I'm back from the national decommissioning agency's training centre. They teach operators to steer robot hands in hot cells, first on a simulator and then on the robots, and they will tender for a haptic force-feedback glove. It is for the right hand, one medium size, about 100 a year.

The trainee must feel contact at 10 or more separate points on each fingertip, and at 20 or more on each of three areas of the palm: under the fingers, the ball of the thumb and the heel. A digit that meets a virtual object must be held back. The acceptance test pulls each fingertip along the digit, away from the hand, with 20 N, and it must hold. Touch and hold must follow the command within 50 ms. Nothing may ever drive a finger, and losing any supply must free the hand.

Users make a full fist and bend the wrist 25° back and 50° forward. Sessions last an hour, indoors and dry, so what they wear, with its connector, must stay under 650 g. The reference hand has a wrist 180 mm round and fingertips 14 mm thick.

Fingertip position is wanted to 1 mm, also when the hand is inside a mock-up and hidden from the room's cameras. The forearm must carry their optical tracker, which has a 1/4-20 thread and, 14 mm from it, a hole for a 4.5 mm pin. The host offers a USB type A port, 5 V and 500 mA. A console may stand 1.5 m away; it is a separate job and will follow the glove's connections. The room has mains power and clean air at 3 bar.

Their own technician must be able to change one damaged finger's touch parts on site.

We are a small wearable-device workshop. We have no hard tooling for plastics, and two people do all the sewing and fitting.

## Design

**What the hand must feel, and what it may carry**

1. **Load cases.** I design each digit's restraint for 22 N, a tenth above the test. Four fingers held together drag whatever carries their restraints forward with 4 × 22 = 88 N; the thumb adds 22 N in another direction. The wearer's bones are the linkage, so the glove needs no rigid finger joints.

2. **Resist, don't drive.** A motor for each digit would hold 22 N on an 8 mm drum with 22 × 0.004 = 0.09 N m at stall, and a fault could pull a finger back. A magnetic brake would disturb any magnetic tracking. I choose an air brake that clamps a tape running from the fingertip. It can only resist, and it opens when vented.

3. **Air for touch as well.** Coin vibrators of 8 mm would fit two or three to a fingertip, not ten. Silicone bubbles fit eleven: seven round ones of 3.4 mm at 4.6 mm pitch and four ovals beside them. At 62 kPa a round one presses with 0.062 × 9.1 = 0.56 N. Each palm area gets 25, so there are 5 × 11 + 3 × 25 = 130 bubbles and, with the brakes, 135 air lines.

4. **Valves off the hand.** 135 valves of even 5 g weigh 675 g, more than the whole allowance. They go in the console, and the glove trails a 2 m umbilical.

**Holding a finger with a strip of tape**

5. **Brake.** A flat silicone bladder lifts a shoe and clamps the tape against a nitrile pad. Its inside is 10.2 × 16.2 mm, so at 240 kPa it presses with 165 × 0.24 = 40 N. At a friction of 0.6 the pad alone holds 24 N. A bladder 2 mm narrower would hold only 19 N that way. The shoe's own friction is a reserve.

6. **Tape.** Woven polyester, 7 × 0.3 mm, is buttoned over a post at each end. The smaller post is 2 mm, so 22 N bear on its hole with 22/(2 × 0.3) = 37 MPa. Five holes at 4 mm pitch set the length by 8 mm either way.

7. **Taking up slack.** A fist draws out an estimated 75 mm, so I allow 88. A slider moving that far would run the lane 119 mm back from its mouth, into the wrist. The tape therefore turns round a roller on a sprung slider and returns to a fixed post: 44 mm of slider gives 88 mm of tape. The thumb has 24 and 48. The slider runs on a 1.6 mm brass rod, on a bore 19 mm long, because the roller pulls 9.1 mm to one side.

8. **Off the knuckles.** Two printed guides on each finger and one on the thumb carry the tape over 4.4 mm acetal rollers. A bridge keeps a slack tape in.

9. **Where the pull ends.** The four finger brakes share a case on the back of the hand; the thumb's has its own housing. Sewn to stretch cloth alone, the case would creep forward. A 1.2 mm lace takes its 88 N to the cuff, about 44 N at each end. A second lace stays the thumb housing. Both run free, so that the hand can tilt. A bought dial on the case's cover laces the case down onto the hand.

**A fingertip that holds, touches and reports**

10. **Thimble.** It is a C, open at the sides, with a solid seat in its nose for the fingertip to bear on. The touch panel lines its lower jaw and leaves round the nose. Foam over the nail keeps fingers 13 to 15 mm thick on the bubbles.

11. **Tracking.** Cameras lose a hand inside a mock-up, and bend sensors add the errors of three joints. I use a pulsed source coil on the back of the hand and a three-winding coil under each nail cap. A sixth in the forearm lid ties them to the optical tracker. The cap screws are PEEK, to keep metal from the coils.

**135 tubes past a moving wrist**

12. **Ribbons.** Each digit has eleven tubes of 1.2 × 0.6 mm in a 10.8 × 3.6 mm jacket, with a way for the coil's lead. They arch over the guides with slack for a fist. At the wrist the finger tubes lie loose in two braided sleeves, 97 mm free where bending needs an estimated 88.

13. **Manifold.** Umbilical and glove meet in a 75 × 18.4 × 7 mm acrylic block in the forearm case. Each digit and palm pad has a plug on it under two screws, so one can be changed alone. The 1 mm gasket lies in a 0.85 mm recess, which fixes its squeeze at 15 %.

14. **Forearm case and cuff.** The case stops short behind the wrist; only a horn on the thumb side runs on, for the thumb's tubes. A leather strap over foam is laced by a bought dial. The inside is 2π × 21.2 + 4 × 13.3 = 186 mm round and takes up about 14.

**Making 100 a year without hard tools**

- Cases, thimbles, caps, guides and sliders: resin printed, laid so that the faces that matter are free of supports.
- Touch panels and bladders: silicone, pressed in moulds. Slides form the panels' tube sockets.
- Glove and sleeves: stretch fabric, set on forms and sewn. Leather, foam and tape are cut flat.
- Manifold and plugs: milled acrylic. The console plate is aluminium, its rim and gasket recess cut in one set-up.
- Rollers: turned acetal, 14 a glove. Rods and axles: sawn brass wire.
- Bought: dials, coils, tubing, braid, elbows, screws, rivets, laces.

**Assembly and service**

1. Bond the membranes to the panels and test every channel.
2. Sew palm, back and sleeves; add bands, guides and the two upper palm pads.
3. Fit strap, palm shank with the heel pad, lace guides and wrist dial.
4. Load bladders, shoes and sliders into the cases.
5. Build the fingertips, button the tapes in the holes that suit the hand, and close the brakes.
6. Bond each ribbon into its panel and plug, test it, and screw on the nail cap, then the hand cover.
7. Rivet on the forearm case and sew the liner over the rivets.
8. Bond the umbilical to manifold and console plate on the bench, and test it.
9. Screw on the eight plugs, lower the manifold into its cradle, tie on the wrist sleeves, add the board and close the lid.
10. Lace, calibrate, pulse every bubble and pull every tape.

To change a finger's touch parts, slacken the hand dial, untie one end of the case's lace, and take off the hand cover and the forearm lid. Lift the board, unplug the finger's coil, cut the tie of its wrist sleeve and pull the brake's tube off its elbow. Then free the plug's two screws and the nail cap, and draw panel, ribbon, plug and the cap with its coil out through the slit seats.

**Check against the brief**

The model doesn't yet have any change named below, such as the 130 g saving needed if the weight limit includes the umbilical.

- Touch points: met in number, 11 on each fingertip and 25 on each palm area. Whether each is felt apart through the cloth is to be tested; on the palm some are only 4.3 mm apart, and may need a wider pitch.
- 20 N hold: to be tested. The pad alone holds 24 N at an assumed friction of 0.6.
- 50 ms: to be tested. I estimate 25 ms for a brake to close, 37 ms to open and 29 ms for a bubble, which leaves 13 ms for the signal and the console's valves.
- Never drives a finger: open. The brake can't, but the return spring pulls the tape home and drags on a fist with an estimated 1.2 N. I must ask the buyer whether that may stay; if not, the slack needs another take-up.
- Frees the hand on loss of air or power: met on the glove, if the console vents every line when any supply fails.
- Full fist: to be tested, 88 mm against an estimated 75.
- Wrist 25° and 50°: to be tested, estimated at 30° and 60°.
- 650 g: to be weighed, and missed if the whole umbilical counts. I estimate 520 g with the connector, but with only a short length of the umbilical. Its tubes have 111 mm² of polyurethane, about 133 g a metre, so the full 2 m make it some 780 g. I must ask the buyer whether the limit includes the line between glove and connector; if it does, glove and umbilical together must lose 130 g before release, and on top of that whatever the umbilical's braid and the USB lead weigh.
- Position to 1 mm: to be tested, above all near steel.
- Tracker: met, with a captive 1/4-20 screw and a 4.5 mm pin 14 mm away.
- USB: met, 1.5 W at 5 V is 0.3 A of the 0.5 A offered.
- Console at 1.5 m: 2 m reach it, with 0.5 m over for the arm's movements. That must be tried before release; a longer umbilical adds at least 133 g a metre, and slows touch and hold.
- Reference hand: met at the wrist and the four fingers. The cuff fits about 172 to 186 mm, and their thimbles fit fingertips of 13 to 15 mm. The thumb's is 19.8 mm inside, without foam: I need the buyer's thumb size, and may have to pad it.
- An hour's wear: to be tested for pressure and heat under the cuff and thimbles.
- One finger's touch parts changed on site: to be tested. Nothing has to be bonded, but both covers come off, and a lace and a tie must be undone.

Trade-offs, some still open:
- 22 N in the tape isn't 22 N on the finger pad. With the finger nearly straight it has a 26 mm lever at the knuckle, and the pad is about 75 mm out: 22 × 26/75 = 7.6 N, and less as the knuckle bends. The brief sets no force there, so the buyer must say whether this holds a digit back enough; more needs a stronger brake.
- The range of wrists and fingertips is narrow, so other hands need other sizes.
- Soft membranes balloon off the hand if the pressure rises much above 62 kPa. I therefore make it a condition for the console, along with the glove's connections, that its touch supply has a relief valve that passes all that a failed regulator lets through from 3 bar. The valve's setting has still to come from a burst test of the membranes, before release.
- Each glove needs some 535 bonded tube ends (130 × 4 + 5 × 3), which is the heaviest load on two fitters. At 100 gloves that is 53,500 a year. Their time has to be measured on the first gloves; if it's too long, the joints need a jig or outside help.

design.py (build123d, millimetres) builds the pieces and their assembly, and ends with product, the parts list, where each made piece names the folder of its shop programs. Its other words: bodies: what moves as one, the first standing still; joins: how the copies of a body hold; joints: a tree, each at 0 in the pose drawn; flexible: thin and springy; stops: copies that meet at the end of a range; springs: their two ends; cables: drawn only; order: each copy with the way it comes from, and how far; show: about six seconds of the product at work; stands: false if it is held, hung or bolted down; mounted: what a wall, door or bench holds; set: formed after fitting; hosted: borne by the machine named in part_of; slings: cloth or cord fast to two bodies; bends: pressed aside as the other moves; part_of: the larger machine; yearly: how many are made in a year; spec: the ratings, loads, sizes and flows of such a product; drives: what moves each axis; tools: tool points with their payload. Part 1 of 4:

FILE: design.py
"""Haptic right hand: air-driven tactors, five braked tendons, magnetic finger tracking."""

import functools
import math
from bisect import bisect
from itertools import accumulate

from build123d import *


# ---- Glove: z runs up the forearm, the palm faces -y, the thumb lies toward +x
CLOTH = 0.8
WRIST_TWIST, WRIST_R, WRIST_FLAT = 12, 26, 13.3  # the wrist is a stadium, turned against the hand
HEEL = 23.8  # flat of the palm under the shank
GLOVE_HEM, SIDE_SEAM = 121, -3  # z of the hem, y of the seam between palm and back
PALM_ROWS = [  # z, little-finger edge, thumb edge, palm, back, twist of palm, twist of back
    (GLOVE_HEM - 4, -39, 39, WRIST_R, WRIST_R, WRIST_TWIST, WRIST_TWIST),
    (178, -39, 39, WRIST_R, WRIST_R, WRIST_TWIST, WRIST_TWIST),
    (192, -40, 39, HEEL, 19.4, WRIST_TWIST, 0),
    (210, -43, 39, HEEL, 17.5, WRIST_TWIST, 0),
    (232, -48, 36, HEEL, 15.2, WRIST_TWIST, 0),
    (248, -49, 33, 23, 13.5, 11, 0),
    (266, -41, 31, 16, 11.4, 2, 0),
    (279, -20, 28, 14, 4, 0, 0),
]
ARCH_AT, ARCH_R, ARCH_ENDS = (42, -150), 149, (-38, -7)  # the row of knuckles: centre, radius, angles
KNUCKLE = (16, 20)  # half thickness, half height
THENAR_R, THENAR = 19, (-84, -62, -11, 8)  # ball of the thumb: its tail, its straight part, its top
THENAR_BLEND, WEB_AT, WEB_R = 8, (32, -9, 272), 9.5  # its blend into the palm; the web between thumb and index

# ---- Digits
FINGERS = {  # knuckle x, z, spread, bend, first and second phalanx, gusset, band, lead of the brake lane
    "Index": (22.5, -7, -1, 3, 40, 23, 24, 31, 6),
    "Middle": (-2, -7, -1, 3, 40, 23, 24, 31, 6),
    "Ring": (-25, -19, -7, 3, 40, 23, 24, 31, 6),
    "Little": (-49.5, -31, -16, 3, 32, 19, 21, 25, 2),
}
DIGITS = [*FINGERS, "Thumb"]
MIDDLE_BEND, END_BEND, SECOND_BAND = 20, 10, 10
THUMB_LEAN, THUMB_BEND, THUMB_L, THUMB_GUSSET, THUMB_BAND = 25, 13, 40, 11, 15
GUSSET_R, SLEEVE_R, BAND_SEAT, TIP_R, TIP_L = 11.5, 11.8, 11.1, 9.9, 24
BAND_W, BAND_LAP = 7, 4  # the band's ends stop short by this angle, under the guide
HALF_BAND = 80  # the outer guides' bands reach this far down each side

# ---- Fingertip
THIMBLE_AT, THIMBLE_R, THIMBLE_WALL, NOSE_Z, THIMBLE_SIDE, THIMBLE_CHEEK = 4, 12.5, 1.7, 16.5, 7, 9.4
THUMB_GROW = 1.5  # the thumb's thimble, panel and sleeve are this much larger in radius: 19.8 inside the cloth, and open at the sides
SEAT_R, SEAT_PLAN = 6, [(8, 12), (1, 16), (-3, 19.5), (-6, 17), (-16, 17)]  # the fingertip's seat in the nose: radius of its back, y and z of its rear edge
JAW_RISE = 9  # from here the sides of the lower jaw rise toward the nose; the tendon's 22 N open the C by 0.7 at most, at 18 MPa
PLATFORM_Y, PLATFORM_W, POST_Z, POST_D, POST_TOP = 12.4, 13, 4.2, 3, 15.6
SIDE_HOLE, NAIL_PAD = (1.4, 9, 7.5), (4, 45, 9)  # diameter, y, z; thickness, half angle, length
TIP_PANEL, MEMBRANE, POCKET, GROOVE = 1.1, 0.5, 0.5, 0.35  # membranes of Shore 10 A rise about 1.5 at 62 kPa
TAIL_W, TAIL_WAYS, TAIL_RISE, TAIL_BEND = 9.6, 11, 11.6, 5
HEADER_W, HEADER_Y, HEADER_Z, RIBBON_Y = 12.4, (15.4, 19.6), (6.8, 12.2), 17.85  # the block at the tail's end that takes the tubes
TIP_TACTOR, TIP_PITCH, TIP_FIELD, OVAL, OVAL_AT = 3.4, 4.6, 7.5, (2.6, 4.4), (9.5, 2.9)  # measured round the panel's face
TIP_BYPASS = [(7, 5.5), (7, 8.2), (5.5, 10.3)], [(7.9, 7.5), (7.9, 8.5), (6.4, 10.6)]  # the grooves of the rear tactor and the rear oval, round the side tactor
TIP_FAN, TIP_FAN_STEP = (11.9, 14), 0.4  # z where the grooves turn in toward the tail and straighten again, and its step from groove to groove
COLLAR_W, COLLAR_Y, COLLAR_Z, COLLAR_FLOOR = 14.6, (13.4, 19.7), (1.2, HEADER_Z[1]), 0.8
CAP_T, CAP_W, CAP_FLARE, CAP_REAR, CAP_SCREW, CAP_SEAT = 2, 17, 40, 2.8, (7.1, 15), 15.7
LEAD_D, LEAD_WAY = 0.6, (4.7, -0.65)  # the sensor's four-core lead, and the way of the ribbon that it takes
CAP_TIP = {d: 27 for d in FINGERS} | {"Thumb": 33}
SENSOR, SENSOR_BACK = (5, 3.5, 6), 4.2  # the coil lies under the cap, this far behind its tip
TIE_Z, TIE = 15, (1.8, 0.8)

# ---- Tendon guide and tendon
GUIDE_L, GUIDE_GAP, CHEEK, AXLE_Y, AXLE_D, AXLE_SINK = 13, 7.8, 4, 15.8, 2, 1.8
ROLLER_D, ROLLER_L, ROLLER_BORE, ROLLER_CHAMFER = 4.4, 7.4, 2.1, 0.2
KEEPER_Y, KEEPER = 21.3, (1.8, 5)  # the bridge over the tendon: its height, thickness and length
TENDON_T, TENDON_W, TONGUE_W, TENDON_BEND, EYE, BUTTON_GRIP = 0.3, 7, 5.6, 10, 8, 0.08

# ---- Brake lane
# The tendon runs in through the brake, round the slider's roller and back to a post, so it pays out twice the slider's travel:
# 88 for a finger, whose fist takes 75 and 10 deg of overstretch 4.5, and 48 for the thumb, which takes 38.
# Five holes set its length by 8 either way, with the deck and the bladder lifted; its tail lies in a groove under the bladder.
# At the front stop the arm meets a shoulder and the roller's far end a nib, so a stalled finger's 44 N bend the axle with 60 MPa.
# The roller is 9 off the rod, on a bore 19 long, which would jam only at a friction above 1.
# At 0.3, the spring's 0.6 to 1.6 N draw the tendon home with 0.2 N at least, and drag on a fist with 1.2 N.
# At the front stop its wire bears 750 MPa, 34 % of its strength, and is 8 short of solid.
LANE_H, BRAKE, BRAKE_Y, BRAKE_Z, SILL_Z = 6.2, (12, 18), TENDON_T, -10.4, -21.2
BLADDER_H, BLADDER_WALL, SHOE_T, SHOE_STUD, SHOE_HOLE, PAD_T, SHOE_LIFT = 1.8, 0.6, 1.7, 2.6, 2.2, 1, 0.6
INLET, INLET_D, INLET_H, INLET_DEPTH = (-5.2, -21.1), 2.8, 5.2, 3  # the bladder's boss for its barbed elbow: x and z in the lane
ELBOW_D, ELBOW_Y, ELBOW_L, ELBOW_TURN = 1.6, 9.6, 5.5, 20  # the height and length of its barb, and its angle to the lane
RUN_Y, ANCHOR_D, ANCHOR_H, ANCHOR_EDGE, ANCHOR_PITCH, ANCHOR_HOLES = 4.85, 2, 1.2, 2.5, 4, 5
SLIDER_ARM, SLIDER_NOSE, NOSE_D, AXLE_SEAT, NIB = 5.6, 13.4, 3.05, 3.3, 1.6
ROD_AT, ROD_D, ROD_SEAT, SPRING_D, SPRING_WIRE, SPRING_SEAT = (-9.1, 3.4), 1.6, 1.3, 3.9, 0.28, -2.4
FINGER_LANE, THUMB_LANE = (37, 7, 5, -25.6), (21.5, 2.5, 1.2, -25.6)  # the slider's travel out and in, radius of the lane's lip, the slider's front stop

# ---- Case on the back of the hand
BACK_PAD, CASE_FLOOR, DECK_T, COVER_WALL, CASE_R = 3, 1.4, 2, 1.6, 10
CASE_Y = KNUCKLE[0] + BACK_PAD
FLOOR_Y = CASE_Y + CASE_FLOOR
SEAM_Y = FLOOR_Y + LANE_H
CASE_PLAN = [(38.5, 2), (-12, 2), (-69.5, -31), (-47, -111.5), (29.5, -84)]
CASE_SLOPES = [0.45, 0.45, 0.9, 1.7, 0.9]  # how fast each side of the cover draws in
COVER_ROWS = [(0, 0), (4, 0.8), (7.5, 3), (10.5, 7), (12.5, 12), (13.6, 18)]  # height, draw-in
CASE_SCREWS = [(7.5, -33), (-34.8, -56), (-4, -80)]
DECK_SCREWS = [(31.6, -14.5), (7.9, -12), (-15.5, -17.5), (-38.5, -33), (-60.8, -43)]  # one on each side of every brake
SOCKET, SOCKET_Y, SOCKET_DEPTH, HOOD_WALL = (13.6, 7.4, 9), SEAM_Y + 4.2, 5, 1.4
SOURCE, SOURCE_AT, HAND_REEL_AT = (12, 8, 12), (-13, -33), (-14, -33)
EYE_D, EYE_SLANT = 2, 5.2  # eyes for the laces, drilled across the case's lower edges, this far from them
CASE_EYES = [(4, 0.675), (4, 0.52), (2, 0.23), (2, 0.4), (2, 0.55)]  # side of the plan and share of its length; thumb side, little-finger side: for the dial's lace, for the bridle; last, for the thumb's stay
COVER_WAYS, COVER_WAY = (0.45, 0.8), (13, 38)  # the tubes leave through two notches, at these shares of the rear side
TROUGH_AT, TROUGH_LEAN, TROUGH_L, TROUGH_MOUTH = 11.5, 30, 19, 5  # in each notch the deck has a trough for a wrist sleeve: how far in, its lean and length, its open side
SLEEVE_D, SLEEVE_WALL, SLEEVE_BORE, SLEEVE_LAP = 10.8, 0.6, 8, 6  # wrap-round braid; the bore of trough and ferrule; its length on the trough
SLIT = 1.5  # a ribbon's seat is slit, so that its tubes slip out one by one and its plug needn't pass
PILOT, CLEAR, HEAD_ROOM, BOSS = 1.7, 2.4, 4.6, 6.4  # for the 2.2 mm screws

# ---- Thumb housing
HOUSING_X, HOUSING_Y, HOUSING_SEAM, HOUSING_WALL, HOUSING_END = -2.4, -7.5, -5, 1.4, -50
HOUSING_ROWS = [(HOUSING_END, 11.5, 13.5, 3), (-48.5, 12.6, 15, 3), (-37, 15.4, 15.6, 3), (-24, 16.5, 15.6, 3), (-11, 15.2, 15.2, 3), (-2, 12.8, 14.6, 3), (0, 12, 13.5, 3)]  # z, half width, top, corner
FACET, HOUSING_BLENDS = ((17, 0), (7, 15)), (2, 1)  # blends from the facets to the top, and round both ends
LID_SCREW, LID_SEAT, LID_LUG = (9.2, -32), 9, 3
LANE_HALF, THUMB_DECK_T, LID_WALL, DECK_KEY = 9.8, 1.6, 1.2, (-28, -22)
HOOK, HOOK_Y, HOOK_Z, HOOK_SLIDE = (1.2, 2.6, 5), -2.6, (-14, -37), 5.4  # the lid slides forward under four lugs
LANE_TAIL = -57.6  # base and deck run on behind the lid
STAY_EYE = (0, -8.8, -38.6)  # placed so that the stay's pull balances the tendon's about the housing's seat
THUMB_SOCKET = (11.9, -11, 55)  # y, z, slant

# ---- Forearm case
FORE_WALL, FORE_SEAM = 1.8, 17
FORE_ROWS = [  # z, half width, underside, top, corner
    (70, 19, 4, 30, 9), (72, 26, 2, 31, 10), (79, 34, 0, 31.5, 12), (113, 42, 0, 31.5, 12), (145, 46, 0, 31, 12), (174, 47.5, 0, 31, 12),
    (190, 47, 5, 30.5, 11), (206, 46, 13, 30, 7), (215, 44, 13.5, 29, 6), (219, 41, 14, 27.5, 5), (221, 36, 14.5, 25, 4),
]
FORE_FRONT, HORN_X, HORN_R, FORE_EDGE = 160, 30, 10, 1.5  # it ends behind the wrist; only a horn for the thumb's tubes runs on beside the hand
FORE_WAYS, FORE_RIB, FERRULE = (-9, 5.5), 4.5, (12.6, 1.5, 2.2)  # x of the wrist sleeves, thickness of the wall that clamps them; the ferrule's flange, its thickness and slit
PAD_WAYS, PAD_WAY_Y = {"Heel": (-12, -4.5), "Thenar": (12.5, 2.5)}, 6.6  # seats of the lower pads' sleeves: x, and the slit's place in them
FORE_SCREWS, FORE_RIVETS = [(-38, 152), (36, 178), (-15, 82), (15, 82)], [(x, z) for x in (-8, 8) for z in (127, 151)]
WRIST_SENSOR = (40, 25, 192)  # top of the sixth coil, which tells where the hand is against the forearm
MANIFOLD, MANIFOLD_Y, MANIFOLD_Z, PORT_PITCH, PORT_ROWS = (75, 18.4, 7), 13.3, 124, 2.1, 5  # its middle and its face
PORT_PLAY, PORT_DEPTH, PORT_BORE = 0.05, 3, 1  # a tube's seat in manifold and plugs, and the way on from its shoulder
MODULES = ["Upper", "Heel", "Little", "Ring", "Middle", "Index", "Thenar", "Thumb"]  # each has its own plug on the manifold
MODULE_T, MODULE_EDGE, MODULE_GAP, MODULE_SCREW = 5, 1.4, 0.2, (0.8, 7.1)  # the screws stand off centre, so that a plug fits one way
SEAL, SEAL_DEPTH, SEAL_PORTS = (70.6, 11.2), 0.85, (1.4, 2.2)  # the plugs seat on the manifold's lands when its gasket is squeezed by 15 %, to 0.7 MPa
BOARD, BOARD_Y, BOARD_Z, BOARD_HOLES = (72, 46, 1.6), 22.7, 123, (66, 34)
BOARD_CORNER, SOCKET_PITCH = 3, 8.4
TRACKER_Z, TRACKER_SEAT, TRACKER_Y, STUD_D = 106, 29.5, 31.5, 6.35  # 1/4-20 UNC, 4.5 proud of the lid, as on a camera tripod
STUD_L, STUD_HEAD, STUD_KEY, KEY_WAY = 9.5, (11, 1.6), 3.175, (7.5, 5)  # its key comes up a tube from the case's underside
STUD_Y, TRACKER_PIN = TRACKER_Y + 4.5 - STUD_L, (4.5, 14, 2.5)  # locating pin: diameter, distance from the screw, height
PALM_SOCKET = (-27, 10.5, FORE_FRONT - SOCKET_DEPTH)
USB_D, USB_X = 3, -21.5
UMBILICAL_D, UMBILICAL_Z = 22, (30, 90)  # a short length of the two metres
PLUG_D, PLUG_T, PLUG_PITCH, PIN_D, PIN_L, PIN_R, GASKET_T, HOOD_H, BOLT_L = 58, 6, 2.8, 3, 10, 24, 1, 32, 12
HOOD_BORE, HOOD_WALL_T, BOLT_CAGE = 37.2, 1.8, (9, 6, 9.2, 3.6)  # cage: outside, inside, height inside, hole for the key
HOOD_FLANGE, HOOD_SCREW = 3, (25, 67.5)  # radius and angle of its two screws
GASKET, GASKET_PLAY, GASKET_DEPTH, GASKET_PORTS = (39, 6), 1, 0.8, (1.8, 2.2)  # disc and arms; 1100 N squeeze it by a fifth, to 1.8 MPa, then the plate's rim seats
PLUG_Z = BOLT_L - PLUG_T

# ---- Cuff
SHEET, STRAP_Z, STRAP_GAP = 1.5, (114, 178), 22
SCALLOP_X, SCALLOP_Y, SCALLOP_DEPTH = (18, -6), (-6, 7), 12  # room for the hand case as the wrist bends back: top and foot of its slopes on the back and on the side
STRAP_R = WRIST_R + SHEET
SHANK_Z, SHANK_WRAP, SHANK_CORNER = (103, 186), (53.5, 42), 9  # bottom and top: height, and angle round the wrist
STRIP_LEFT, STRIP_RIGHT = [(-18.5, 160), (-29.5, 200), (-32.5, 226), (-31, 240)], [(-6, 238), (-9, 221), (-7, 200), (1, SHANK_Z[1])]
TAB_PLAN, TAB_T, TAB_RIVETS = [(-34, 238), (-33, 253.5), (-11, 262), (9, 257), (-5, 237)], 1, [(-27.5, 247), (-8, 254)]
SHANK_HOLES, STITCH_D = [(27, 165), (40, 120)], 1.6  # angle round the wrist, z
LACE_GUIDES, LACE_ANGLES, LACE_GUIDE = (127, 156), (92, -65), (21, 16, 3.8, 1.9)  # heights; angles of the rivets; height, length, thickness, lug
FLAP_T, FLAP_ANGLES, FLAP_HALF = 1, (-36, 9, 22), 27  # under each pair of lace guides: angles of its front edge, notch and lobes from the rivets; half height
RISER_T, RISER = 2, (9, 48)  # under the rivets it lifts the flap over the shank, so that the dial takes up 14 and the cuff closes to 172; half angle and height
RIVET_HOLE, GRIP, WASHER_T = 3.1, 6.2, 0.5
LINER_T, LINER_TOP = 4, 166  # foam, faced with jersey; it leaves 186 round the arm
STRAP_EYES, TAB_EYES = [(97, 173), (-62, 173)], [(2, 254), (-29.5, 241.5)]  # for the bridle, in line with the wrist's axis; for the hand dial's lace
STAY_TUBE, STAY_MOUTHS, STAY_TUBE_Z, STAY_BEND = 2, [(115, 173), (-80, 172)], 163, 7  # PTFE tube 2 x 1.5 for the thumb's stay, sewn round the back of the strap: angle and z of its mouths, its run and bends
REEL_AT, REEL_D, REEL_H, REEL_BARREL, REEL_FLANGE, LACE_D = (4, 123), 30, 12, 25, (36, 26, 1.2), 1.2
REACTION_W, REACTION_T, REACTION_R = 10, 1, 3

# ---- Palm panels
PALM_PANEL, ARMATURE, TACTOR_D, VIA, LANE_PITCH = 2, 1.2, 3.6, 0.6, 0.7
PAD_HEADER, FIELD_START = 8, 11.8  # from the outlet: the block that takes the tubes, the first tactors
UPPER_PAD, UPPER_START, UPPER_SWEEP = (150, 22), -30.5, 26.5  # radius on the arch, width; angles of its outlet and of its length
THENAR_PAD, THENAR_AT, THENAR_CORNERS = (32, 56), (-27, 84), (2, 7)  # length, half angle; its place on the ball of the thumb; rear and front corners
HEEL_PAD, HEEL_AT = (22, 49), (-19, 216.5)
UPPER_FIELD, THENAR_FIELD, HEEL_FIELD = ((8, 9, 8), 6.6, 6.3), ((5,) * 5, 4.3, 5.4), ((8, 9, 8), 4.3, 6.3)  # tactors in each row, their pitch along and across

# ---- Air ribbons: single tubes, bonded in rows inside a jacket. The jacket is stripped from both ends,
# so each tube runs unbroken from its socket in a panel to its plug on the manifold
TUBE_D, TUBE_BORE, STRIPPED, SOCKET_DEPTHS = 1.2, 0.6, 3, (3.6, 4.8)  # bare tube in a socket; the sockets of the lower and upper row
BRAKE_TUBE, LONG_TUBE, LONG_BRAKE_TUBE = (2, 1.2), (1.4, 1), (2.4, 1.6)  # outside and bore: a brake's tube on the glove; a tactor's and a brake's in the umbilical
STAGGER, THENAR_STAGGER, ROW_GAP = 0.8, 1, 1.3  # from tube to tube in two staggered rows, and from row to row
RIBBON, RIBBON_GROOVE, PALM_RIBBON = (10.8, 3.6), 0.7, (11.8, 4)
RIBBON_GRIP, RIBBON_PLAY = 0.2, 0.4  # a seat squeezes the jacket by 6 % and lets it spread sideways: 38.1 mm2 for 37.8, so the bores stay open
PAD_ROWS = [(PALM_PANEL + ARMATURE + s * ROW_GAP) / 2 for s in (-1, 1)]  # heights of a pad's two rows of sockets
PAD_MIDDLE = sum(PAD_ROWS) / 2
BRAID, THENAR_WAY = 0.3, 60  # wall of the lower pads' flat sleeves; the thenar pad's tubes are potted along its rear edge as far as this angle, where their sleeve passes under the reaction strap
WRIST_ARCH, WRIST_BENDS = 53, (20, 12.5, 12.5, 10.5)  # the height of the two wrist sleeves over the strap, and the radii of their bends
PALM_PITCH, PALM_FAN = 1.25, (9.4, 3.2, 6)  # the palm ribbon's three close rows; its fan's half width, thickness and sections

# ---- Frames
WRIST = Rot(0, 0, -WRIST_TWIST)
FORE = WRIST * Pos(0, STRAP_R, 0)
HAND = Pos(0, -7, 290) * Rot(6, 0, 0)
ARCH = HAND * Pos(ARCH_AT[0], 0, ARCH_AT[1])
FACE_BACK, FACE_PALM = Rot(-90, 0, 0), Rot(90, 0, 0)  # turn z toward the back of the hand, or toward the palm
ROOT = {d: HAND * Pos(f[0], 0, f[1]) * Rot(0, f[2], 0) for d, f in FINGERS.items()}
ROOT["Thumb"] = Pos(48, -19, 269) * Rot(0, 0, 20) * Rot(14, 0, 0) * Rot(0, 0, -90)
FIRST = {d: ROOT[d] * Rot(f[3], 0, 0) for d, f in FINGERS.items()} | {"Thumb": ROOT["Thumb"] * Rot(-THUMB_LEAN, 0, 0)}
SECOND = {d: FIRST[d] * Pos(0, 0, f[4]) * Rot(MIDDLE_BEND, 0, 0) for d, f in FINGERS.items()}
TIP = {d: SECOND[d] * Pos(0, 0, f[5]) * Rot(END_BEND, 0, 0) for d, f in FINGERS.items()} | {"Thumb": FIRST["Thumb"] * Pos(0, 0, THUMB_L) * Rot(THUMB_BEND, 0, 0)}
THIMBLE = {d: TIP[d] * Pos(0, 0, THIMBLE_AT) for d in DIGITS}
GROW = {d: 0 for d in FINGERS} | {"Thumb": THUMB_GROW}
NAIL = {d: THIMBLE[d] * Pos(0, GROW[d], 0) for d in DIGITS}  # for all that lies on the thimble's platform
GUIDES = [(d, "first", FIRST[d] * Pos(0, 0, f[7])) for d, f in FINGERS.items()] + [("Thumb", "first", FIRST["Thumb"] * Pos(0, 0, THUMB_BAND))]
GUIDES += [(d, "second", SECOND[d] * Pos(0, 0, SECOND_BAND)) for d in FINGERS]
LANE = {d: ROOT[d] * Pos(0, FLOOR_Y, f[8]) for d, f in FINGERS.items()}
LANE["Thumb"] = HOUSING = ROOT["Thumb"] * Pos(0, 20.2, -1) * Rot(3, 0, 0)
TRAVEL = {d: FINGER_LANE for d in FINGERS} | {"Thumb": THUMB_LANE}
MOUTH = {d: ROOT[d] * Pos(0, SOCKET_Y, f[8] - 1) for d, f in FINGERS.items()}
MOUTH["Thumb"] = HOUSING * Pos(0, *THUMB_SOCKET[:2]) * Rot(-THUMB_SOCKET[2], 0, 0) * Pos(0, 0, SOCKET_DEPTH)
THENAR_BALL = FIRST["Thumb"] * Rot(0, 0, 215)
THENAR_FRAME = FIRST["Thumb"] * Pos(0, 0, THENAR_AT[0]) * Rot(0, 0, THENAR_AT[1])
UPPER_FRAME = ARCH * Rot(0, UPPER_START, 0)
HEEL_FRAME = WRIST * Pos(HEEL_AT[0], -HEEL, HEEL_AT[1]) * FACE_PALM
WRIST_REEL = WRIST * Pos(REEL_AT[0], -STRAP_R - SHEET, REEL_AT[1]) * FACE_PALM
HAND_REEL = HAND * Pos(HAND_REEL_AT[0], SEAM_Y + COVER_ROWS[-1][0], HAND_REEL_AT[1]) * FACE_BACK
PLUG = FORE * Pos(0, FORE_SEAM, 0)
USB = PLUG * Pos(-38, 0, 12) * Rot(180, 0, 90)
BELOW, ABOVE = (Align.CENTER, Align.CENTER, Align.MAX), (Align.CENTER, Align.CENTER, Align.MIN)


def round_wrist(angle, z, radius):
    """A frame on the cuff that faces -y at angle 0; positive angles go round the thumb side."""
    return WRIST * Pos(math.copysign(WRIST_FLAT, angle), 0, z) * Rot(0, 0, angle) * Pos(0, -radius, 0)


LACE_FRAMES = [round_wrist(a, z, STRAP_R) * Rot(0, 180 * (a < 0), 0) for a in LACE_ANGLES for z in LACE_GUIDES]
FLAP_FRAMES = [round_wrist(a, sum(LACE_GUIDES) / 2, 0) * Rot(0, 180 * (a < 0), 0) for a in LACE_ANGLES]
FLAP_SEAT = STRAP_R + RISER_T
FLAP_R = FLAP_SEAT + FLAP_T


# ---- Modelling helpers
def spot(frame, *point):
    return (frame * Pos(*point)).position


def way(frame, *direction):
    return spot(frame, *direction) - frame.position


def level(y):
    """A sketch plane at this y, whose coordinates are x and z; positive amounts go toward -y."""
    return Plane.XZ.offset(-y)


def block(x, y, z, frame=Location()):
    return frame * Solid.make_box(x[1] - x[0], y[1] - y[0], z[1] - z[0], Plane((x[0], y[0], z[0])))


def peg(d, start, end, frame=Location()):
    run = Vector(end) - Vector(start)
    return frame * Solid.make_cylinder(d / 2, run.length, Plane(start, z_dir=run))


def rounded(points, radius):
    with BuildSketch() as sketch:
        with BuildLine():
            FilletPolyline(*points, radius=radius, close=True)
        make_face()
    return sketch.sketch


def eased(rows, count):
    """Rows at even steps, on curves through the given ones that never overshoot them."""
    steps = [math.hypot(b[0] - a[0], max(abs(v - u) for u, v in zip(a[1:], b[1:]))) for a, b in zip(rows, rows[1:])]
    rates = [[(v - u) / h for u, v in zip(a, b)] for a, b, h in zip(rows, rows[1:], steps)]
    slopes = [rates[0], *([2 * p * q / (p + q) if p * q > 0 else 0 for p, q in zip(a, b)] for a, b in zip(rates, rates[1:])), rates[-1]]
    marks, out = [0, *accumulate(steps)], []
    for i in range(count):
        s = i * marks[-1] / (count - 1)
        k = max(j for j in range(len(steps)) if marks[j] <= s)
        t, h = (s - marks[k]) / steps[k], steps[k]
        out.append([(1 + 2 * t) * (1 - t) ** 2 * a + t * (1 - t) ** 2 * h * p + t * t * (3 - 2 * t) * b + t * t * (t - 1) * h * q for a, b, p, q in zip(rows[k], rows[k + 1], slopes[k], slopes[k + 1])])
    return out


def steepness(rows, k, column):
    """How much a wall must grow, in the plane of a row, to keep its thickness on a slope."""
    a, b = rows[max(k - 1, 0)], rows[min(k + 1, len(rows) - 1)]
    return min(math.hypot(1, (b[column] - a[column]) / (b[0] - a[0])), 2)


def pod(rows, wall, count):
    """A smooth body along z through rows of (z, half width, underside, top, corner), smaller by wall."""
    rows, wires = eased(rows, count), []
    for k, (z, w, low, high, corner) in enumerate(rows):
        w, low, high = w - wall * steepness(rows, k, 1), low + wall * steepness(rows, k, 2), high - wall * steepness(rows, k, 3)
        with BuildSketch() as section:
            RectangleRounded(2 * w, high - low, min(corner - wall, (high - low) / 2 - 0.5))
        wires.append(Pos(0, (low + high) / 2, z) * section.wire())
    body = Solid.make_loft(wires)
    return (body & block((-99, 99), (-99, 99), (rows[0][0] + wall, rows[-1][0] - wall))).solid() if wall > 0 else body


# ---- Soft glove
def palm_section(z, left, right, palm, back, twist, back_twist):
    """Two round edges joined by the flats of the palm and of the back."""
    a, b = math.radians(twist), math.radians(back_twist)
    front, rear, ends = Vector(-math.sin(a), -math.cos(a)), Vector(math.sin(b), math.cos(b)), []
    skew, sum_ = math.tan(a) - math.tan(b), 1 / math.cos(a) + 1 / math.cos(b)
    for edge, side in ((left, -1), (right, 1)):
        r = (palm / math.cos(a) + back / math.cos(b) + skew * edge) / (sum_ + side * skew)
        x = edge - side * r
        centre = Vector(x, (back - r - math.sin(b) * x) / math.cos(b), z)
        ends.append([centre + v * r for v in (front, Vector(side, 0), rear)][::side])
    return Wire([Edge.make_line(ends[0][2], ends[1][0]), Edge.make_three_point_arc(*ends[1]), Edge.make_line(ends[1][2], ends[0][0]), Edge.make_three_point_arc(*ends[0])])


def knuckle_row(grow, ends=ARCH_ENDS, closed=True):
    """The row of knuckles, about the centre of its arch."""
    thick, high = KNUCKLE[0] + grow, KNUCKLE[1] + grow
    start, end = (Rot(0, a, 0) * Pos(0, 0, ARCH_R) for a in ends)
    with BuildPart() as row:
        with BuildSketch(Plane(start * Plane.YZ.location)):
            with BuildLine():
                EllipticalCenterArc((0, 0), thick, high, start_angle=-90, arc_size=180)
                EllipticalCenterArc((0, 0), thick, high, start_angle=90, arc_size=180)
            make_face()
        revolve(axis=Axis.Y, revolution_arc=ends[1] - ends[0])
        for frame, turn in ((start, 90), (end, -90)) * closed:
            with BuildSketch(Plane(frame * Rot(0, 0, turn) * Plane.XZ.location)):
                Ellipse(thick, high)
                split(bisect_by=Plane.YZ)
            revolve(axis=Axis(frame.position, way(frame, 0, 0, 1)), revolution_arc=180)
    return row.part


def thenar(grow):
    tail, start, end, top = THENAR
    with BuildPart() as ball:
        with BuildSketch(Plane.XZ):
            with BuildLine():
                Spline((0, tail - grow), (THENAR_R + grow, start), tangents=((1, 0), (0, 1)), tangent_scalars=(1.1, 1.1))
                Line((THENAR_R + grow, start), (THENAR_R + grow, end))
                RadiusArc((THENAR_R + grow, end), (0, top + grow), -THENAR_R - grow)
                Line((0, top + grow), (0, tail - grow))
            make_face()
        revolve(axis=Axis.Z)
    return ball.part


@functools.cache
def hand_form(grow):
    """The hand inside the glove; grow 0 is the glove's outside."""
    rows, wires = eased(PALM_ROWS, 36), []
    for k, (z, left, right, palm, back, *twists) in enumerate(rows):
        more = [grow * steepness(rows, k, column) for column in (1, 2, 3, 4)]
        wires.append(palm_section(z, left - more[0], right + more[1], palm + more[2], back + more[3], *twists))
    with BuildPart() as form:
        add(Solid.make_loft(wires))
        add(THENAR_BALL * thenar(grow))
        fillet(form.edges(Select.NEW), THENAR_BLEND - grow)
        add(ARCH * knuckle_row(grow))
        with Locations(WEB_AT):
            Sphere(WEB_R + grow, rotation=(0, 0, 180))
    return form.part


def glove_holes():
    """(frame, diameter, depth): each is punched along the frame's -z."""
    holes = [(FIRST[d] * Pos(0, 0, 28), 2 * GUSSET_R, 22) for d in FINGERS] + [(FIRST["Thumb"] * Pos(0, 0, 12), 2 * GUSSET_R, 12)]
    holes += [(frame * FACE_PALM, RIVET_HOLE, 5) for frame in LACE_FRAMES]
    return holes + [(FORE * Pos(x, 0, z) * FACE_BACK, RIVET_HOLE, 5) for x, z in FORE_RIVETS]


@functools.cache
def glove_shell():
    with BuildPart() as glove:
        add(hand_form(0))
        add(hand_form(-CLOTH), mode=Mode.SUBTRACT)
        split(bisect_by=Plane.XY.offset(GLOVE_HEM))
        add([peg(d, (0, 0, 0), (0, 0, -depth), frame) for frame, d, depth in glove_holes()], mode=Mode.SUBTRACT)
    return glove.part


def glove_panel(side):
    """Back and palm are each set on their half of the hand form, and sewn together along both edges of the hand."""
    with BuildPart() as panel:
        add(glove_shell())
        split(bisect_by=level(SIDE_SEAM), keep=side)
    return panel.part


def make_glove_body():
    return glove_panel(Keep.BOTTOM)


def make_glove_palm():
    return glove_panel(Keep.TOP)


def sleeve_form(profile, grow=0.0):
    """A finger's shape from (radius, z) points; a radius of 0 closes the tip."""
    points = [(r + grow, z) if r else (0, z + grow) for r, z in profile]
    with BuildPart() as form:
        with BuildSketch(Plane.XZ):
            with BuildLine():
                if points[-1][0]:
                    Spline(*points)
                    Line(points[-1], (0, points[-1][1]))
                else:
                    Spline(*points[:-3])
                    Line(*points[-4:-2])
                    Spline(*points[-3:], tangents=((0, 1), (-1, 0)))
                Polyline((0, points[-1][1]), (0, points[0][1]), points[0])
            make_face()
        revolve(axis=Axis.Z)
    return form.part


def sleeve(profile):
    """One sewn section of a finger; each tucks into the one before."""
    with BuildPart() as section:  # one section to a phalanx
        add(sleeve_form(profile))
        add(sleeve_form(profile, -CLOTH), mode=Mode.SUBTRACT)
    return section.part


def gusset_profile(length):
    return [(GUSSET_R, -4), (GUSSET_R, length)]


def first_profile(gusset, band, length, rim):
    neck = GUSSET_R - CLOTH
    swell = [(SLEEVE_R, (band + length) / 2 + 1)] * (length - band > 15)
    return [(neck, -6), (neck, gusset / 4), (neck, gusset - 4), (neck + 0.1, gusset - 0.5), (BAND_SEAT, band - 1.5), (BAND_SEAT + 0.05, band + 3), *swell, (rim, length - 2)]


def second_profile(length):
    return [(9.3, -6), (10.3, -3), (10.7, 0), (BAND_SEAT, SECOND_BAND - 4), (BAND_SEAT, SECOND_BAND + 3), (TIP_R + CLOTH, length - 1)]


PAD_R = THIMBLE_R - THIMBLE_WALL - TIP_PANEL - MEMBRANE
PROFILES = {
    "Gusset": gusset_profile(FINGERS["Index"][6]),
    "Little gusset": gusset_profile(FINGERS["Little"][6]),
    "Thumb gusset": gusset_profile(THUMB_GUSSET),
    "First sleeve": first_profile(*FINGERS["Index"][6:8], FINGERS["Index"][4], GUSSET_R),
    "Little first sleeve": first_profile(*FINGERS["Little"][6:8], FINGERS["Little"][4], GUSSET_R),
    "Thumb sleeve": first_profile(THUMB_GUSSET, THUMB_BAND, THUMB_L, PAD_R + THUMB_GROW + CLOTH),
    "Second sleeve": second_profile(FINGERS["Index"][5]),
    "Little second sleeve": second_profile(FINGERS["Little"][5]),
    "Tip sleeve": [(9.2, -5), (TIP_R, -1), (9.5, 2.5), (PAD_R, THIMBLE_AT + 1), (PAD_R, 14.5), (5.4, 21.5), (0, TIP_L)],
    "Thumb tip sleeve": [(9.8, -5), (10.4, -2), *((PAD_R + THUMB_GROW, z) for z in (2.5, THIMBLE_AT + 1, 14.5)), (5.4 + THUMB_GROW, 22.5), (0, TIP_L + THUMB_GROW)],
}


def make_gusset():
    return sleeve(PROFILES["Gusset"])


def make_little_gusset():
    return sleeve(PROFILES["Little gusset"])


def make_thumb_gusset():
    return sleeve(PROFILES["Thumb gusset"])


def make_first_sleeve():
    return sleeve(PROFILES["First sleeve"])


def make_little_first_sleeve():
    return sleeve(PROFILES["Little first sleeve"])


def make_thumb_sleeve():
    return sleeve(PROFILES["Thumb sleeve"])


def make_second_sleeve():
    return sleeve(PROFILES["Second sleeve"])


def make_little_second_sleeve():
    return sleeve(PROFILES["Little second sleeve"])


def make_tip_sleeve():
    return sleeve(PROFILES["Tip sleeve"])


def make_thumb_tip_sleeve():
    return sleeve(PROFILES["Thumb tip sleeve"])


def curved_sheet(radius, thickness, half_angle, height, corners=()):
    """A strip bent round z, with its middle toward -y; corners: the radius of its lower and of its upper ones."""
    with BuildPart() as strip:
        with BuildSketch(Plane.XZ.rotated((0, 0, -90 - half_angle))):
            with Locations((radius + thickness / 2, 0)):
                Rectangle(thickness, height)
        revolve(axis=Axis.Z, revolution_arc=2 * half_angle)
        for end, corner in zip((-1, 1), corners):
            fillet([e for e in strip.edges() if abs(e.length - thickness) < 0.01 and e.center().Z * end > height / 2 - 0.01], corner)
    return strip.part


def make_band():
    return curved_sheet(BAND_SEAT, CLOTH, 180 - BAND_LAP, BAND_W)


def make_half_band():
    return curved_sheet(BAND_SEAT, CLOTH, HALF_BAND, BAND_W)


def make_nail_pad():
    """Foam over the nail keeps fingertips of 13 to 15 on their tactors; the thumb needs none."""
    return curved_sheet(PAD_R - CLOTH - NAIL_PAD[0], *NAIL_PAD)


# ---- Cuff
def make_wrist_strap():
    top, foot = STRAP_Z[1], STRAP_Z[1] - SCALLOP_DEPTH
    holes = [hole for hole in glove_holes() if hole[0].position.Z < STRAP_Z[1]] + [(round_wrist(a, z, STRAP_R) * FACE_PALM, EYE_D, 5) for a, z in STRAP_EYES]
    with BuildPart() as scallop:
        for plane, (start, end), side, mode in ((Plane.XZ, SCALLOP_X, -1, Mode.ADD), (Plane.YZ, SCALLOP_Y, 1, Mode.INTERSECT)):
            with BuildSketch(plane):
                Polygon(*[(start, top), (end, foot), (side * 2 * STRAP_R, foot), (side * 2 * STRAP_R, top)][::side], align=None)
            extrude(amount=2 * STRAP_R, both=True, mode=mode)
    with BuildPart() as strap:
        add(cuff_band(WRIST_R, SHEET, STRAP_Z))
        add(scallop.part, mode=Mode.SUBTRACT)
        add([peg(d, (0, 0, 1), (0, 0, -depth), WRIST.inverse() * frame) for frame, d, depth in holes], mode=Mode.SUBTRACT)
    return strap.part


def cuff_band(radius, thickness, span):
    with BuildPart() as band:
        with BuildSketch(Plane.XY.offset(span[0])):
            SlotCenterToCenter(2 * WRIST_FLAT, 2 * (radius + thickness))
            SlotCenterToCenter(2 * WRIST_FLAT, 2 * radius, mode=Mode.SUBTRACT)
            with Locations((0, -radius)):
                Rectangle(STRAP_GAP, 4 * thickness, mode=Mode.SUBTRACT)  # its ends stop short of each other under the shank
        extrude(amount=span[1] - span[0])
    return band.part


def make_cuff_liner():
    """It covers the rivets' flanges and pads the cuff against the arm."""
    return cuff_band(WRIST_R - CLOTH - LINER_T, LINER_T, (GLOVE_HEM, LINER_TOP))


def flap_plan(place, front):
    """Two lobes, one for each rivet; place turns an angle into a distance."""
    _, notch, lobe = FLAP_ANGLES
    half = [(front, FLAP_HALF), (place(0), FLAP_HALF), (place(lobe), FLAP_HALF - 5), (place(lobe), FLAP_HALF - 20)]
    with BuildSketch() as plan:
        Polygon(*((x, -z) for x, z in half), (place(notch), 0), *half[::-1], align=None)
        fillet([v for v in plan.vertices() if v.X > front + 1], 3)
    return plan.sketch


def make_guide_flap():
    front, seen, past = FLAP_ANGLES[0], FLAP_ANGLES[2] / 2 + 3, FLAP_ANGLES[2] + 5
    with BuildPart() as flap:
        add(Rot(0, 0, (front + past) / 2) * curved_sheet(FLAP_SEAT, FLAP_T, (past - front) / 2, 2 * FLAP_HALF + 2))
        with BuildSketch(Plane.XZ.rotated((0, 0, seen))):
            add(flap_plan(lambda a: (FLAP_SEAT + FLAP_T / 2) * math.sin(math.radians(a - seen)), -FLAP_R))
        extrude(amount=2 * FLAP_R, mode=Mode.INTERSECT)
        add(flap_holes(), mode=Mode.SUBTRACT)
    return flap.part


def flap_holes():
    return [peg(RIVET_HOLE, (0, 0, z), (0, -2 * FLAP_R, z), Pos(0, 0, -sum(LACE_GUIDES) / 2)) for z in LACE_GUIDES]


def make_flap_riser():
    with BuildPart() as riser:
        add(curved_sheet(STRAP_R, RISER_T, *RISER))
        add(flap_holes(), mode=Mode.SUBTRACT)
    return riser.part


def shank_plan():
    """The flat part of the shank: cuff plate, strip and head."""
    with BuildSketch() as plan:
        with BuildLine():
            FilletPolyline((WRIST_FLAT, SHANK_Z[0]), (STRIP_LEFT[0][0], SHANK_Z[0]), STRIP_LEFT[0], radius=6)
            Spline(*STRIP_LEFT, tangents=((0, 1), (0.2, 1)))
            Polyline(STRIP_LEFT[-1], TAB_RIVETS[0], TAB_RIVETS[1], STRIP_RIGHT[0])
            Spline(*STRIP_RIGHT, tangents=((-0.3, -1), (1, -0.5)))
            Polyline(STRIP_RIGHT[-1], (WRIST_FLAT, SHANK_Z[1]), (WRIST_FLAT, SHANK_Z[0]))
        make_face()
        add(rounded(TAB_PLAN, 3))
        with Locations(*TAB_EYES):
            Circle(EYE_D / 2, mode=Mode.SUBTRACT)
    return plan.sketch


def shank_wing(place):
    """The outline of the part that wraps toward the thumb; place turns an angle into a distance."""
    low, high = ((place(a), z) for a, z in zip(SHANK_WRAP, SHANK_Z))
    with BuildSketch() as wing:
        with BuildLine():
            FilletPolyline((place(0), low[1]), low, high, (place(0), high[1]), radius=SHANK_CORNER)
            Line((place(0), high[1]), (place(0), low[1]))
        make_face()
    return wing.sketch


def make_shank():
    seen = sum(SHANK_WRAP) / 2 - 8
    with BuildPart() as wing:
        add(Pos(0, 0, sum(SHANK_Z) / 2) * Rot(0, 0, 35) * curved_sheet(STRAP_R, SHEET, 35, SHANK_Z[1] - SHANK_Z[0]))
        with BuildSketch(Plane.XZ.rotated((0, 0, seen))):
            add(shank_wing(lambda a: (STRAP_R + SHEET / 2) * math.sin(math.radians(a - seen)) if a else -STRAP_R))
        extrude(amount=2 * STRAP_R, mode=Mode.INTERSECT)
        add([peg(STITCH_D, (0, 0, z), (0, -2 * STRAP_R, z), Rot(0, 0, a)) for a, z in SHANK_HOLES], mode=Mode.SUBTRACT)
    with BuildPart() as shank:
        with BuildSketch(level(-STRAP_R)):
            add(shank_plan())
            with Locations(*TAB_RIVETS):
                Circle(RIVET_HOLE / 2, mode=Mode.SUBTRACT)
        extrude(amount=SHEET, dir=(0, -1, 0))
        add(Pos(WRIST_FLAT, 0, 0) * wing.part)
    return shank.part


def flat(sketch, thickness, holes=(), d=RIVET_HOLE):
    with BuildPart() as piece:
        with BuildSketch():
            add(sketch)
            if holes:
                with Locations(*holes):
                    Circle(d / 2, mode=Mode.SUBTRACT)
        extrude(amount=thickness, dir=(0, 0, 1))
    return piece.part


def plate(size, corner, at=(0, 0)):
    with BuildSketch() as sketch:
        with Locations(at):
            RectangleRounded(*size, corner)
    return sketch.sketch


def make_shank_tab():
    with BuildSketch() as plan:
        add(rounded(TAB_PLAN, 3))
        with Locations(*TAB_EYES):
            Circle(EYE_D / 2, mode=Mode.SUBTRACT)
    return flat(plan.sketch, TAB_T, TAB_RIVETS)


def make_lace_guide():
    """A slotted shoe on the flap: the lace runs round its groove, the rivet holds its lug."""
    high, long, thick, lug = LACE_GUIDE
    with BuildPart() as groove:
        add(Pos(0, FLAP_R, 0) * Rot(0, 0, -30) * curved_sheet(FLAP_R + lug - 0.1, LACE_D + 0.1, 24, 2 * high))  # it ends at the washer's seat
        with BuildSketch(level(4)):
            add(rounded([(-2 * long, 0.2 - high / 2), (-4.9, 1.9 - high / 2), (-4.9, high / 2 - 1.9), (-2 * long, high / 2 - 0.2)], 3.6))
        extrude(amount=10, both=True, mode=Mode.SUBTRACT)
    with BuildPart() as guide:
        with BuildSketch(level(4)):
            add(rounded([(-long - 2, -high / 2), (-4, -high / 2 + 1), (-4, high / 2 - 1), (-long - 2, high / 2)], 4))
            with Locations((-long + 2, 0), (-long + 7, 0)):
                SlotOverall(high - 6, 2.4, rotation=90, mode=Mode.SUBTRACT)
        extrude(amount=10, dir=(0, -1, 0), both=True)
        add(peg(2 * (FLAP_R + thick), (0, FLAP_R, -high), (0, FLAP_R, high)), mode=Mode.INTERSECT)
        with BuildSketch(level(4)):
            with Locations((-2, 0)):
                SlotCenterToCenter(4, 9)
            Circle(RIVET_HOLE / 2, mode=Mode.SUBTRACT)
        extrude(amount=4 + lug, dir=(0, -1, 0))
        add(groove.part, mode=Mode.SUBTRACT)
        add(peg(2 * FLAP_R, (0, FLAP_R, -high), (0, FLAP_R, high)), mode=Mode.SUBTRACT)
    return guide.part


def make_reel_housing():
    with BuildPart() as housing:
        with BuildSketch():
            SlotOverall(*REEL_FLANGE[:2])
        extrude(amount=REEL_FLANGE[2])
        Cylinder(REEL_BARREL / 2, REEL_H - 4, align=ABOVE)
        with BuildSketch():
            SlotOverall(REEL_FLANGE[0] - 3, 14)  # lace ports
        extrude(amount=4)
    return housing.part


def make_reel_knob():
    skirt = 4.4
    with BuildPart() as knob:
        with BuildSketch(Plane.XZ):
            with BuildLine():
                Polyline((0, REEL_H), (0, REEL_H - 4), (REEL_BARREL / 2 + 0.1, REEL_H - 4), (REEL_BARREL / 2 + 0.1, skirt), (REEL_D / 2, skirt), (REEL_D / 2, REEL_H - 5))
                Spline((REEL_D / 2, REEL_H - 5), (REEL_D / 2 - 3.5, REEL_H - 1.2), (0, REEL_H), tangents=((0, 1), (-1, 0)))
            make_face()
        revolve(axis=Axis.Z)
        with BuildSketch(Plane.XY.offset(REEL_H - 3)):
            with PolarLocations(REEL_D / 2, 3, 30):
                Circle(8.5)  # finger scallops
        extrude(amount=4, mode=Mode.SUBTRACT)
        for radius, depth in ((7.4, 1.5), (10, 2.4)):  # stepped grips between them
            with BuildSketch(Plane.XY.offset(REEL_H - depth)):
                with PolarLocations(radius + 4, 3, 90):
                    Circle(4)
            extrude(amount=4, mode=Mode.SUBTRACT)
        with Locations((0, 0, REEL_H)):
            Hole(1.2, 0.8)
    return knob.part


def set_rivet(d, grip):
    head, high = 0.875 * d, 0.6 * d
    with BuildPart() as rivet:
        with BuildSketch(Plane.XZ):
            with BuildLine():
                Polyline((head, 0), (d / 2, 0), (d / 2, -grip), (head, -grip))
                TangentArc((0, -grip - high), (head, -grip), tangent=(1, 0))
                Line((0, -grip - high), (0, high))
                TangentArc((0, high), (head, 0), tangent=(1, 0))
            make_face()
        revolve(axis=Axis.Z)
    return rivet.part


def make_shank_rivet():
    return set_rivet(3, ARMATURE + SHEET + TAB_T + 2 * WASHER_T)


def tubular_rivet(grip):
    """Tubular, DIN 7340, as set: its flange lies inside the cuff, and its end is rolled over a washer."""
    bore, shank, flange, roll, high = 1, 1.5, 2.25, 2.1, 0.5
    with BuildPart() as rivet:
        with BuildSketch(Plane.XZ):
            Polygon((bore, high), (flange, high), (flange, 0), (shank, 0), (shank, -grip), (roll, -grip), (roll, -grip - high), (bore, -grip - high), align=None)
        revolve(axis=Axis.Z)
        fillet(rivet.edges().group_by(Axis.Z)[0] + rivet.edges().group_by(Axis.Z)[-1], 0.4)
    return rivet.part


def make_guide_rivet():
    return tubular_rivet(GRIP + RISER_T)


def make_cuff_rivet():
    return tubular_rivet(GRIP)


def ring(outside, bore, length):
    with BuildPart() as piece:
        Cylinder(outside / 2, length, align=ABOVE)
        if bore:
            Hole(bore / 2)
    return piece.part


def make_rivet_washer():
    return ring(7, 3.2, WASHER_T)

# ---- Fingertip: the origin lies on the finger's axis, at the thimble's rear edge
LINING_R = THIMBLE_R - THIMBLE_WALL


def capsule(radius):
    with BuildPart() as body:
        with BuildSketch(Plane.XZ):
            with BuildLine():
                Polyline((0, NOSE_Z + radius), (0, 0), (radius, 0), (radius, NOSE_Z))
                RadiusArc((radius, NOSE_Z), (0, NOSE_Z + radius), -radius)
            make_face()
        revolve(axis=Axis.Z, revolution_arc=360)
    return Rot(0, 0, 90) * body.part


def tail_path(grow, end=HEADER_Z[0]):
    """The panel's tail runs round the nose, out through the window and back into the collar."""
    with BuildLine(Plane.YZ) as path:
        nose = JernArc((-LINING_R - grow, NOSE_Z), (0, 1), LINING_R + grow, -135)
        rise = Line(nose @ 1, nose @ 1 + (nose % 1) * (TAIL_RISE + grow * (math.sqrt(2) - 1)))
        turn = JernArc(rise @ 1, rise % 1, TAIL_BEND, -45)
        Line(turn @ 1, ((turn @ 1).Y, end))
    return path.wire()


def tail(inner, outer, grow, end=HEADER_Z[0], grooves=False):
    with BuildPart() as strip:
        with BuildSketch(Plane.XY.offset(NOSE_Z)) as section:
            Circle(outer)
            Circle(inner, mode=Mode.SUBTRACT)
            Rectangle(TAIL_W, 2 * outer, align=(Align.CENTER, Align.MAX), mode=Mode.INTERSECT)
            if grooves:
                with BuildSketch(mode=Mode.SUBTRACT):
                    with GridLocations(STAGGER, 0, TAIL_WAYS, 1):
                        Rectangle(GROOVE, 4 * outer)
                    Circle(inner + GROOVE, mode=Mode.INTERSECT)
        sweep(path=tail_path(grow, end))
    return strip.part


def open_thimble(grow, finger):
    """A C that is open at the sides. The fingertip bears in the solid seat of its nose, which bridges the panel's tail and joins the jaws."""
    (x, z), nail, window = CAP_SCREW, Pos(0, grow, 0), Pos(0, 0, NOSE_Z) * Rot(-45, 0, 0)
    outside, lining, pad, side, ways = THIMBLE_R + grow, LINING_R + grow, PAD_R + grow, THIMBLE_SIDE + grow, (-TAIL_W / 2 - 0.2, TAIL_W / 2 + 0.2)
    with BuildPart() as passage:
        add(peg(2 * lining, (ways[0], 0, NOSE_Z), (ways[1], 0, NOSE_Z)))
        add(capsule(lining), mode=Mode.INTERSECT)
        add([peg(2 * (SEAT_R + grow), (-outside, 0, NOSE_Z), (outside, 0, NOSE_Z)), block((-20, 20), (0, 20), (-20, 20), window)], mode=Mode.SUBTRACT)
    with BuildPart() as seat:
        with BuildSketch(Plane.YZ):
            Polygon((2 * outside, SEAT_PLAN[0][1]), (2 * outside, 40), (SEAT_PLAN[-1][0], 40), *SEAT_PLAN[::-1], align=None)
        extrude(amount=2 * outside, both=True)
        add(Pos(0, 0, -THIMBLE_AT) * sleeve_form(finger), mode=Mode.SUBTRACT)
    with BuildPart() as hollow:
        add(capsule(lining))
        with BuildSketch(Plane.YZ):
            add(rounded([(-side, 2.5), (side, 2.5), (side, NOSE_Z + 6), (3.2 - side, NOSE_Z + 6), (-side, JAW_RISE)], 1.5))
        extrude(amount=outside + 1, both=True)  # open sides
        add(seat.part, mode=Mode.SUBTRACT)
    with BuildPart() as cup:
        add(capsule(outside))
        add(block((-PLATFORM_W / 2, PLATFORM_W / 2), (THIMBLE_SIDE, COLLAR_Y[0]), (0, z + 3), nail))
        with BuildSketch(level(CAP_SEAT + grow)):
            with Locations((-x, z), (x, z)):
                RectangleRounded(4, 5, 1)  # seats of the cap's legs
        extrude(amount=CAP_SEAT - THIMBLE_SIDE)
        add(hollow.part, mode=Mode.SUBTRACT)
        add(passage.part, mode=Mode.SUBTRACT)
        with BuildSketch(*(Plane.YZ.offset(s * (outside + THIMBLE_CHEEK + grow) / 2) for s in (-1, 1))):  # beside the seat, the open sides run on to a round end
            with Locations((0, NOSE_Z)):
                Circle(side)
                Rectangle(2 * side, NOSE_Z - 4, align=(Align.CENTER, Align.MAX))
        extrude(amount=(outside - THIMBLE_CHEEK - grow) / 2, both=True, mode=Mode.SUBTRACT)
        with BuildSketch():
            Circle(lining)
            Circle(pad + 0.4, mode=Mode.SUBTRACT)
        extrude(amount=1)  # the lip that keeps the panel in
        with BuildSketch(Plane.XY.offset(1)):
            Circle(lining)
            Circle(pad, mode=Mode.SUBTRACT)
            Rectangle(8, 2 * lining, align=(Align.CENTER, Align.MIN), mode=Mode.INTERSECT)
        extrude(amount=NOSE_Z - 4)  # saddle on the nail
        add(block((-20, 20), (-4 - 2 * grow, 3 + 2.6 * grow), (-1, 4)), mode=Mode.SUBTRACT)  # slits in the rear ring
        add([block(ways, (y, 14 + grow), (SEAT_R + grow, top), window) for y, top in ((0, lining + 0.1), (3.6, outside))], mode=Mode.SUBTRACT)
        add(block((-TENDON_W / 2 - 0.3, TENDON_W / 2 + 0.3), (PLATFORM_Y, COLLAR_Y[1]), (-1, z + 4), nail), mode=Mode.SUBTRACT)
        add(peg(POST_D, (0, PLATFORM_Y, POST_Z), (0, POST_TOP, POST_Z), nail))
        chamfer(cup.edges().filter_by(GeomType.CIRCLE).filter_by(lambda e: abs(e.radius - POST_D / 2) < 0.01).sort_by(Axis.Y)[-1], 0.4)
        add([peg(SIDE_HOLE[0], (s * outside, *SIDE_HOLE[1:]), (s * 4.2, *SIDE_HOLE[1:]), nail) for s in (-1, 1)], mode=Mode.SUBTRACT)
        add(block((-outside, outside), (10.4, 10.5 + TIE[1]), (TIE_Z - TIE[0] / 2 - 0.1, TIE_Z + TIE[0] / 2 + 0.1), nail), mode=Mode.SUBTRACT)
        add([peg(1.25, (s * x, CAP_SEAT, z), (s * x, CAP_SEAT - 4.5, z), nail) for s in (-1, 1)], mode=Mode.SUBTRACT)
    return cup.part


def make_thimble():
    return open_thimble(0, PROFILES["Tip sleeve"])


def make_thumb_thimble():
    return open_thimble(THUMB_GROW, PROFILES["Thumb tip sleeve"])


def nail_cap(tip):
    x, z = CAP_SCREW
    top = COLLAR_Y[1] + CAP_T
    with BuildPart() as cap:
        with BuildSketch(Plane.YZ):
            with BuildLine():
                plate_ = Line((top - CAP_T / 2, tip), (top - CAP_T / 2, CAP_REAR))
                JernArc(plate_ @ 1, plate_ % 1, 8, CAP_FLARE)
            trace(line_width=CAP_T)
        extrude(amount=CAP_W / 2, both=True)
        with BuildSketch(level(2 * top)):
            SlotOverall(2 * tip, CAP_W, rotation=90)
        extrude(amount=2 * top, mode=Mode.INTERSECT)
        with BuildSketch(level(COLLAR_Y[1])):
            with Locations((-x, z), (x, z)):
                RectangleRounded(4, 5, 1)
        extrude(amount=COLLAR_Y[1] - CAP_SEAT)
        add(block((-RIBBON[0] / 2, RIBBON[0] / 2), (RIBBON_Y + (RIBBON[1] - RIBBON_GRIP) / 2, top), (CAP_REAR, HEADER_Z[0] - 0.2)))  # bears on the ribbon's jacket, so that it bends outside the collar
        for s in (-1, 1):
            add(peg(1.8, (s * x, 0, z), (s * x, top, z)), mode=Mode.SUBTRACT)
            add(peg(3.6, (s * x, top - 1.3, z), (s * x, top + 1, z)), mode=Mode.SUBTRACT)
    return cap.part


def make_nail_cap():
    return nail_cap(CAP_TIP["Index"])


def make_thumb_cap():
    return nail_cap(CAP_TIP["Thumb"])


def tip_lining(inner, outer):
    """The part of a layer that wraps the pad of the finger, with its two wings."""
    with BuildPart() as lining:
        with BuildSketch():
            Circle(outer)
            Circle(inner, mode=Mode.SUBTRACT)
        extrude(amount=NOSE_Z)
        with BuildSketch(Plane.YZ):
            Polygon((-outer - 1, 1.1), (-3.5, 1.1), (-3.5, 3), (7.5, 6.5), (7.5, 8.5), (-3.5, 13), (-6, NOSE_Z), (-outer - 1, NOSE_Z), align=None)
        extrude(amount=outer + 1, both=True, mode=Mode.INTERSECT)
    return lining.part


def channel(points, width=GROOVE):
    """A groove of even width along these points."""
    points = [Vector(p) for p in points]
    ways = [(b - a).normalized() for a, b in zip(points, points[1:])]
    sides = [Vector(-(u + v).Y, (u + v).X) * (width / 2 / (1 + u.dot(v))) for u, v in zip([ways[0], *ways], [*ways, ways[-1]])]
    return Face(Wire.make_polygon([p - s for p, s in zip(points, sides)] + [p + s for p, s in zip(points, sides)][::-1]))


TIP_TUBES = [((k - TAIL_WAYS // 2) * STAGGER, k % 2) for k in range(TAIL_WAYS)]  # x, and the lower or upper row


def tip_sockets(grow):
    heights = [RIBBON_Y + grow + (row - 0.5) * ROW_GAP for row in (0, 1)]
    return [peg(TUBE_D, (x, heights[row], HEADER_Z[0]), (x, heights[row], HEADER_Z[0] + SOCKET_DEPTHS[row])) for x, row in TIP_TUBES]


def tip_vias(grow):
    """Each groove ends under the header, and rises into its own socket."""
    middle, ends, nail = (tail_path(grow) @ 1).Y - LINING_R - grow, [HEADER_Z[0] + depth for depth in SOCKET_DEPTHS], Pos(0, grow, 0)
    with BuildPart() as vias:
        add([block((x - GROOVE / 2, x + GROOVE / 2), (COLLAR_Y[0], RIBBON_Y), (ends[row], HEADER_Z[1]), nail) for x, row in TIP_TUBES])
        add(peg(2 * (LINING_R + grow - TIP_PANEL + GROOVE), (0, middle, 0), (0, middle, NOSE_Z)), mode=Mode.INTERSECT)
        add([block((x - GROOVE / 2, x + GROOVE / 2), (COLLAR_Y[0], RIBBON_Y + (row - 0.5) * ROW_GAP), (ends[row] - 0.5, ends[row] + 0.1), nail) for x, row in TIP_TUBES])
    return vias.part


def tip_header(grow):
    middle = (tail_path(grow) @ 1).Y - LINING_R - grow
    with BuildPart() as header:
        with BuildSketch(Plane.XY.offset(HEADER_Z[0])):
            with Locations((0, sum(HEADER_Y) / 2 + grow)):
                Rectangle(HEADER_W, HEADER_Y[1] - HEADER_Y[0])
                Rectangle(TAIL_W, HEADER_Y[1] - HEADER_Y[0], align=(Align.CENTER, Align.MAX))
            with Locations((0, middle)):
                Circle(LINING_R + grow - TIP_PANEL, mode=Mode.SUBTRACT)
            with Locations((LEAD_WAY[0], HEADER_Y[1] + grow)):
                Rectangle(LEAD_D + 0.2, 2.9, mode=Mode.SUBTRACT)  # way of the sensor's lead
        extrude(amount=HEADER_Z[1] - HEADER_Z[0])
        add(tip_sockets(grow), mode=Mode.SUBTRACT)
        add(tip_vias(grow), mode=Mode.SUBTRACT)
    return header.part


def round_tip(places, radius):
    """Sketch planes that face the panel squarely; each place is measured round its face, from the middle of the field."""
    return [Plane(Rot(0, 0, math.degrees(at.position.X / radius)) * Pos(0, 0, TIP_FIELD + at.position.Y) * FACE_PALM) for at in places]
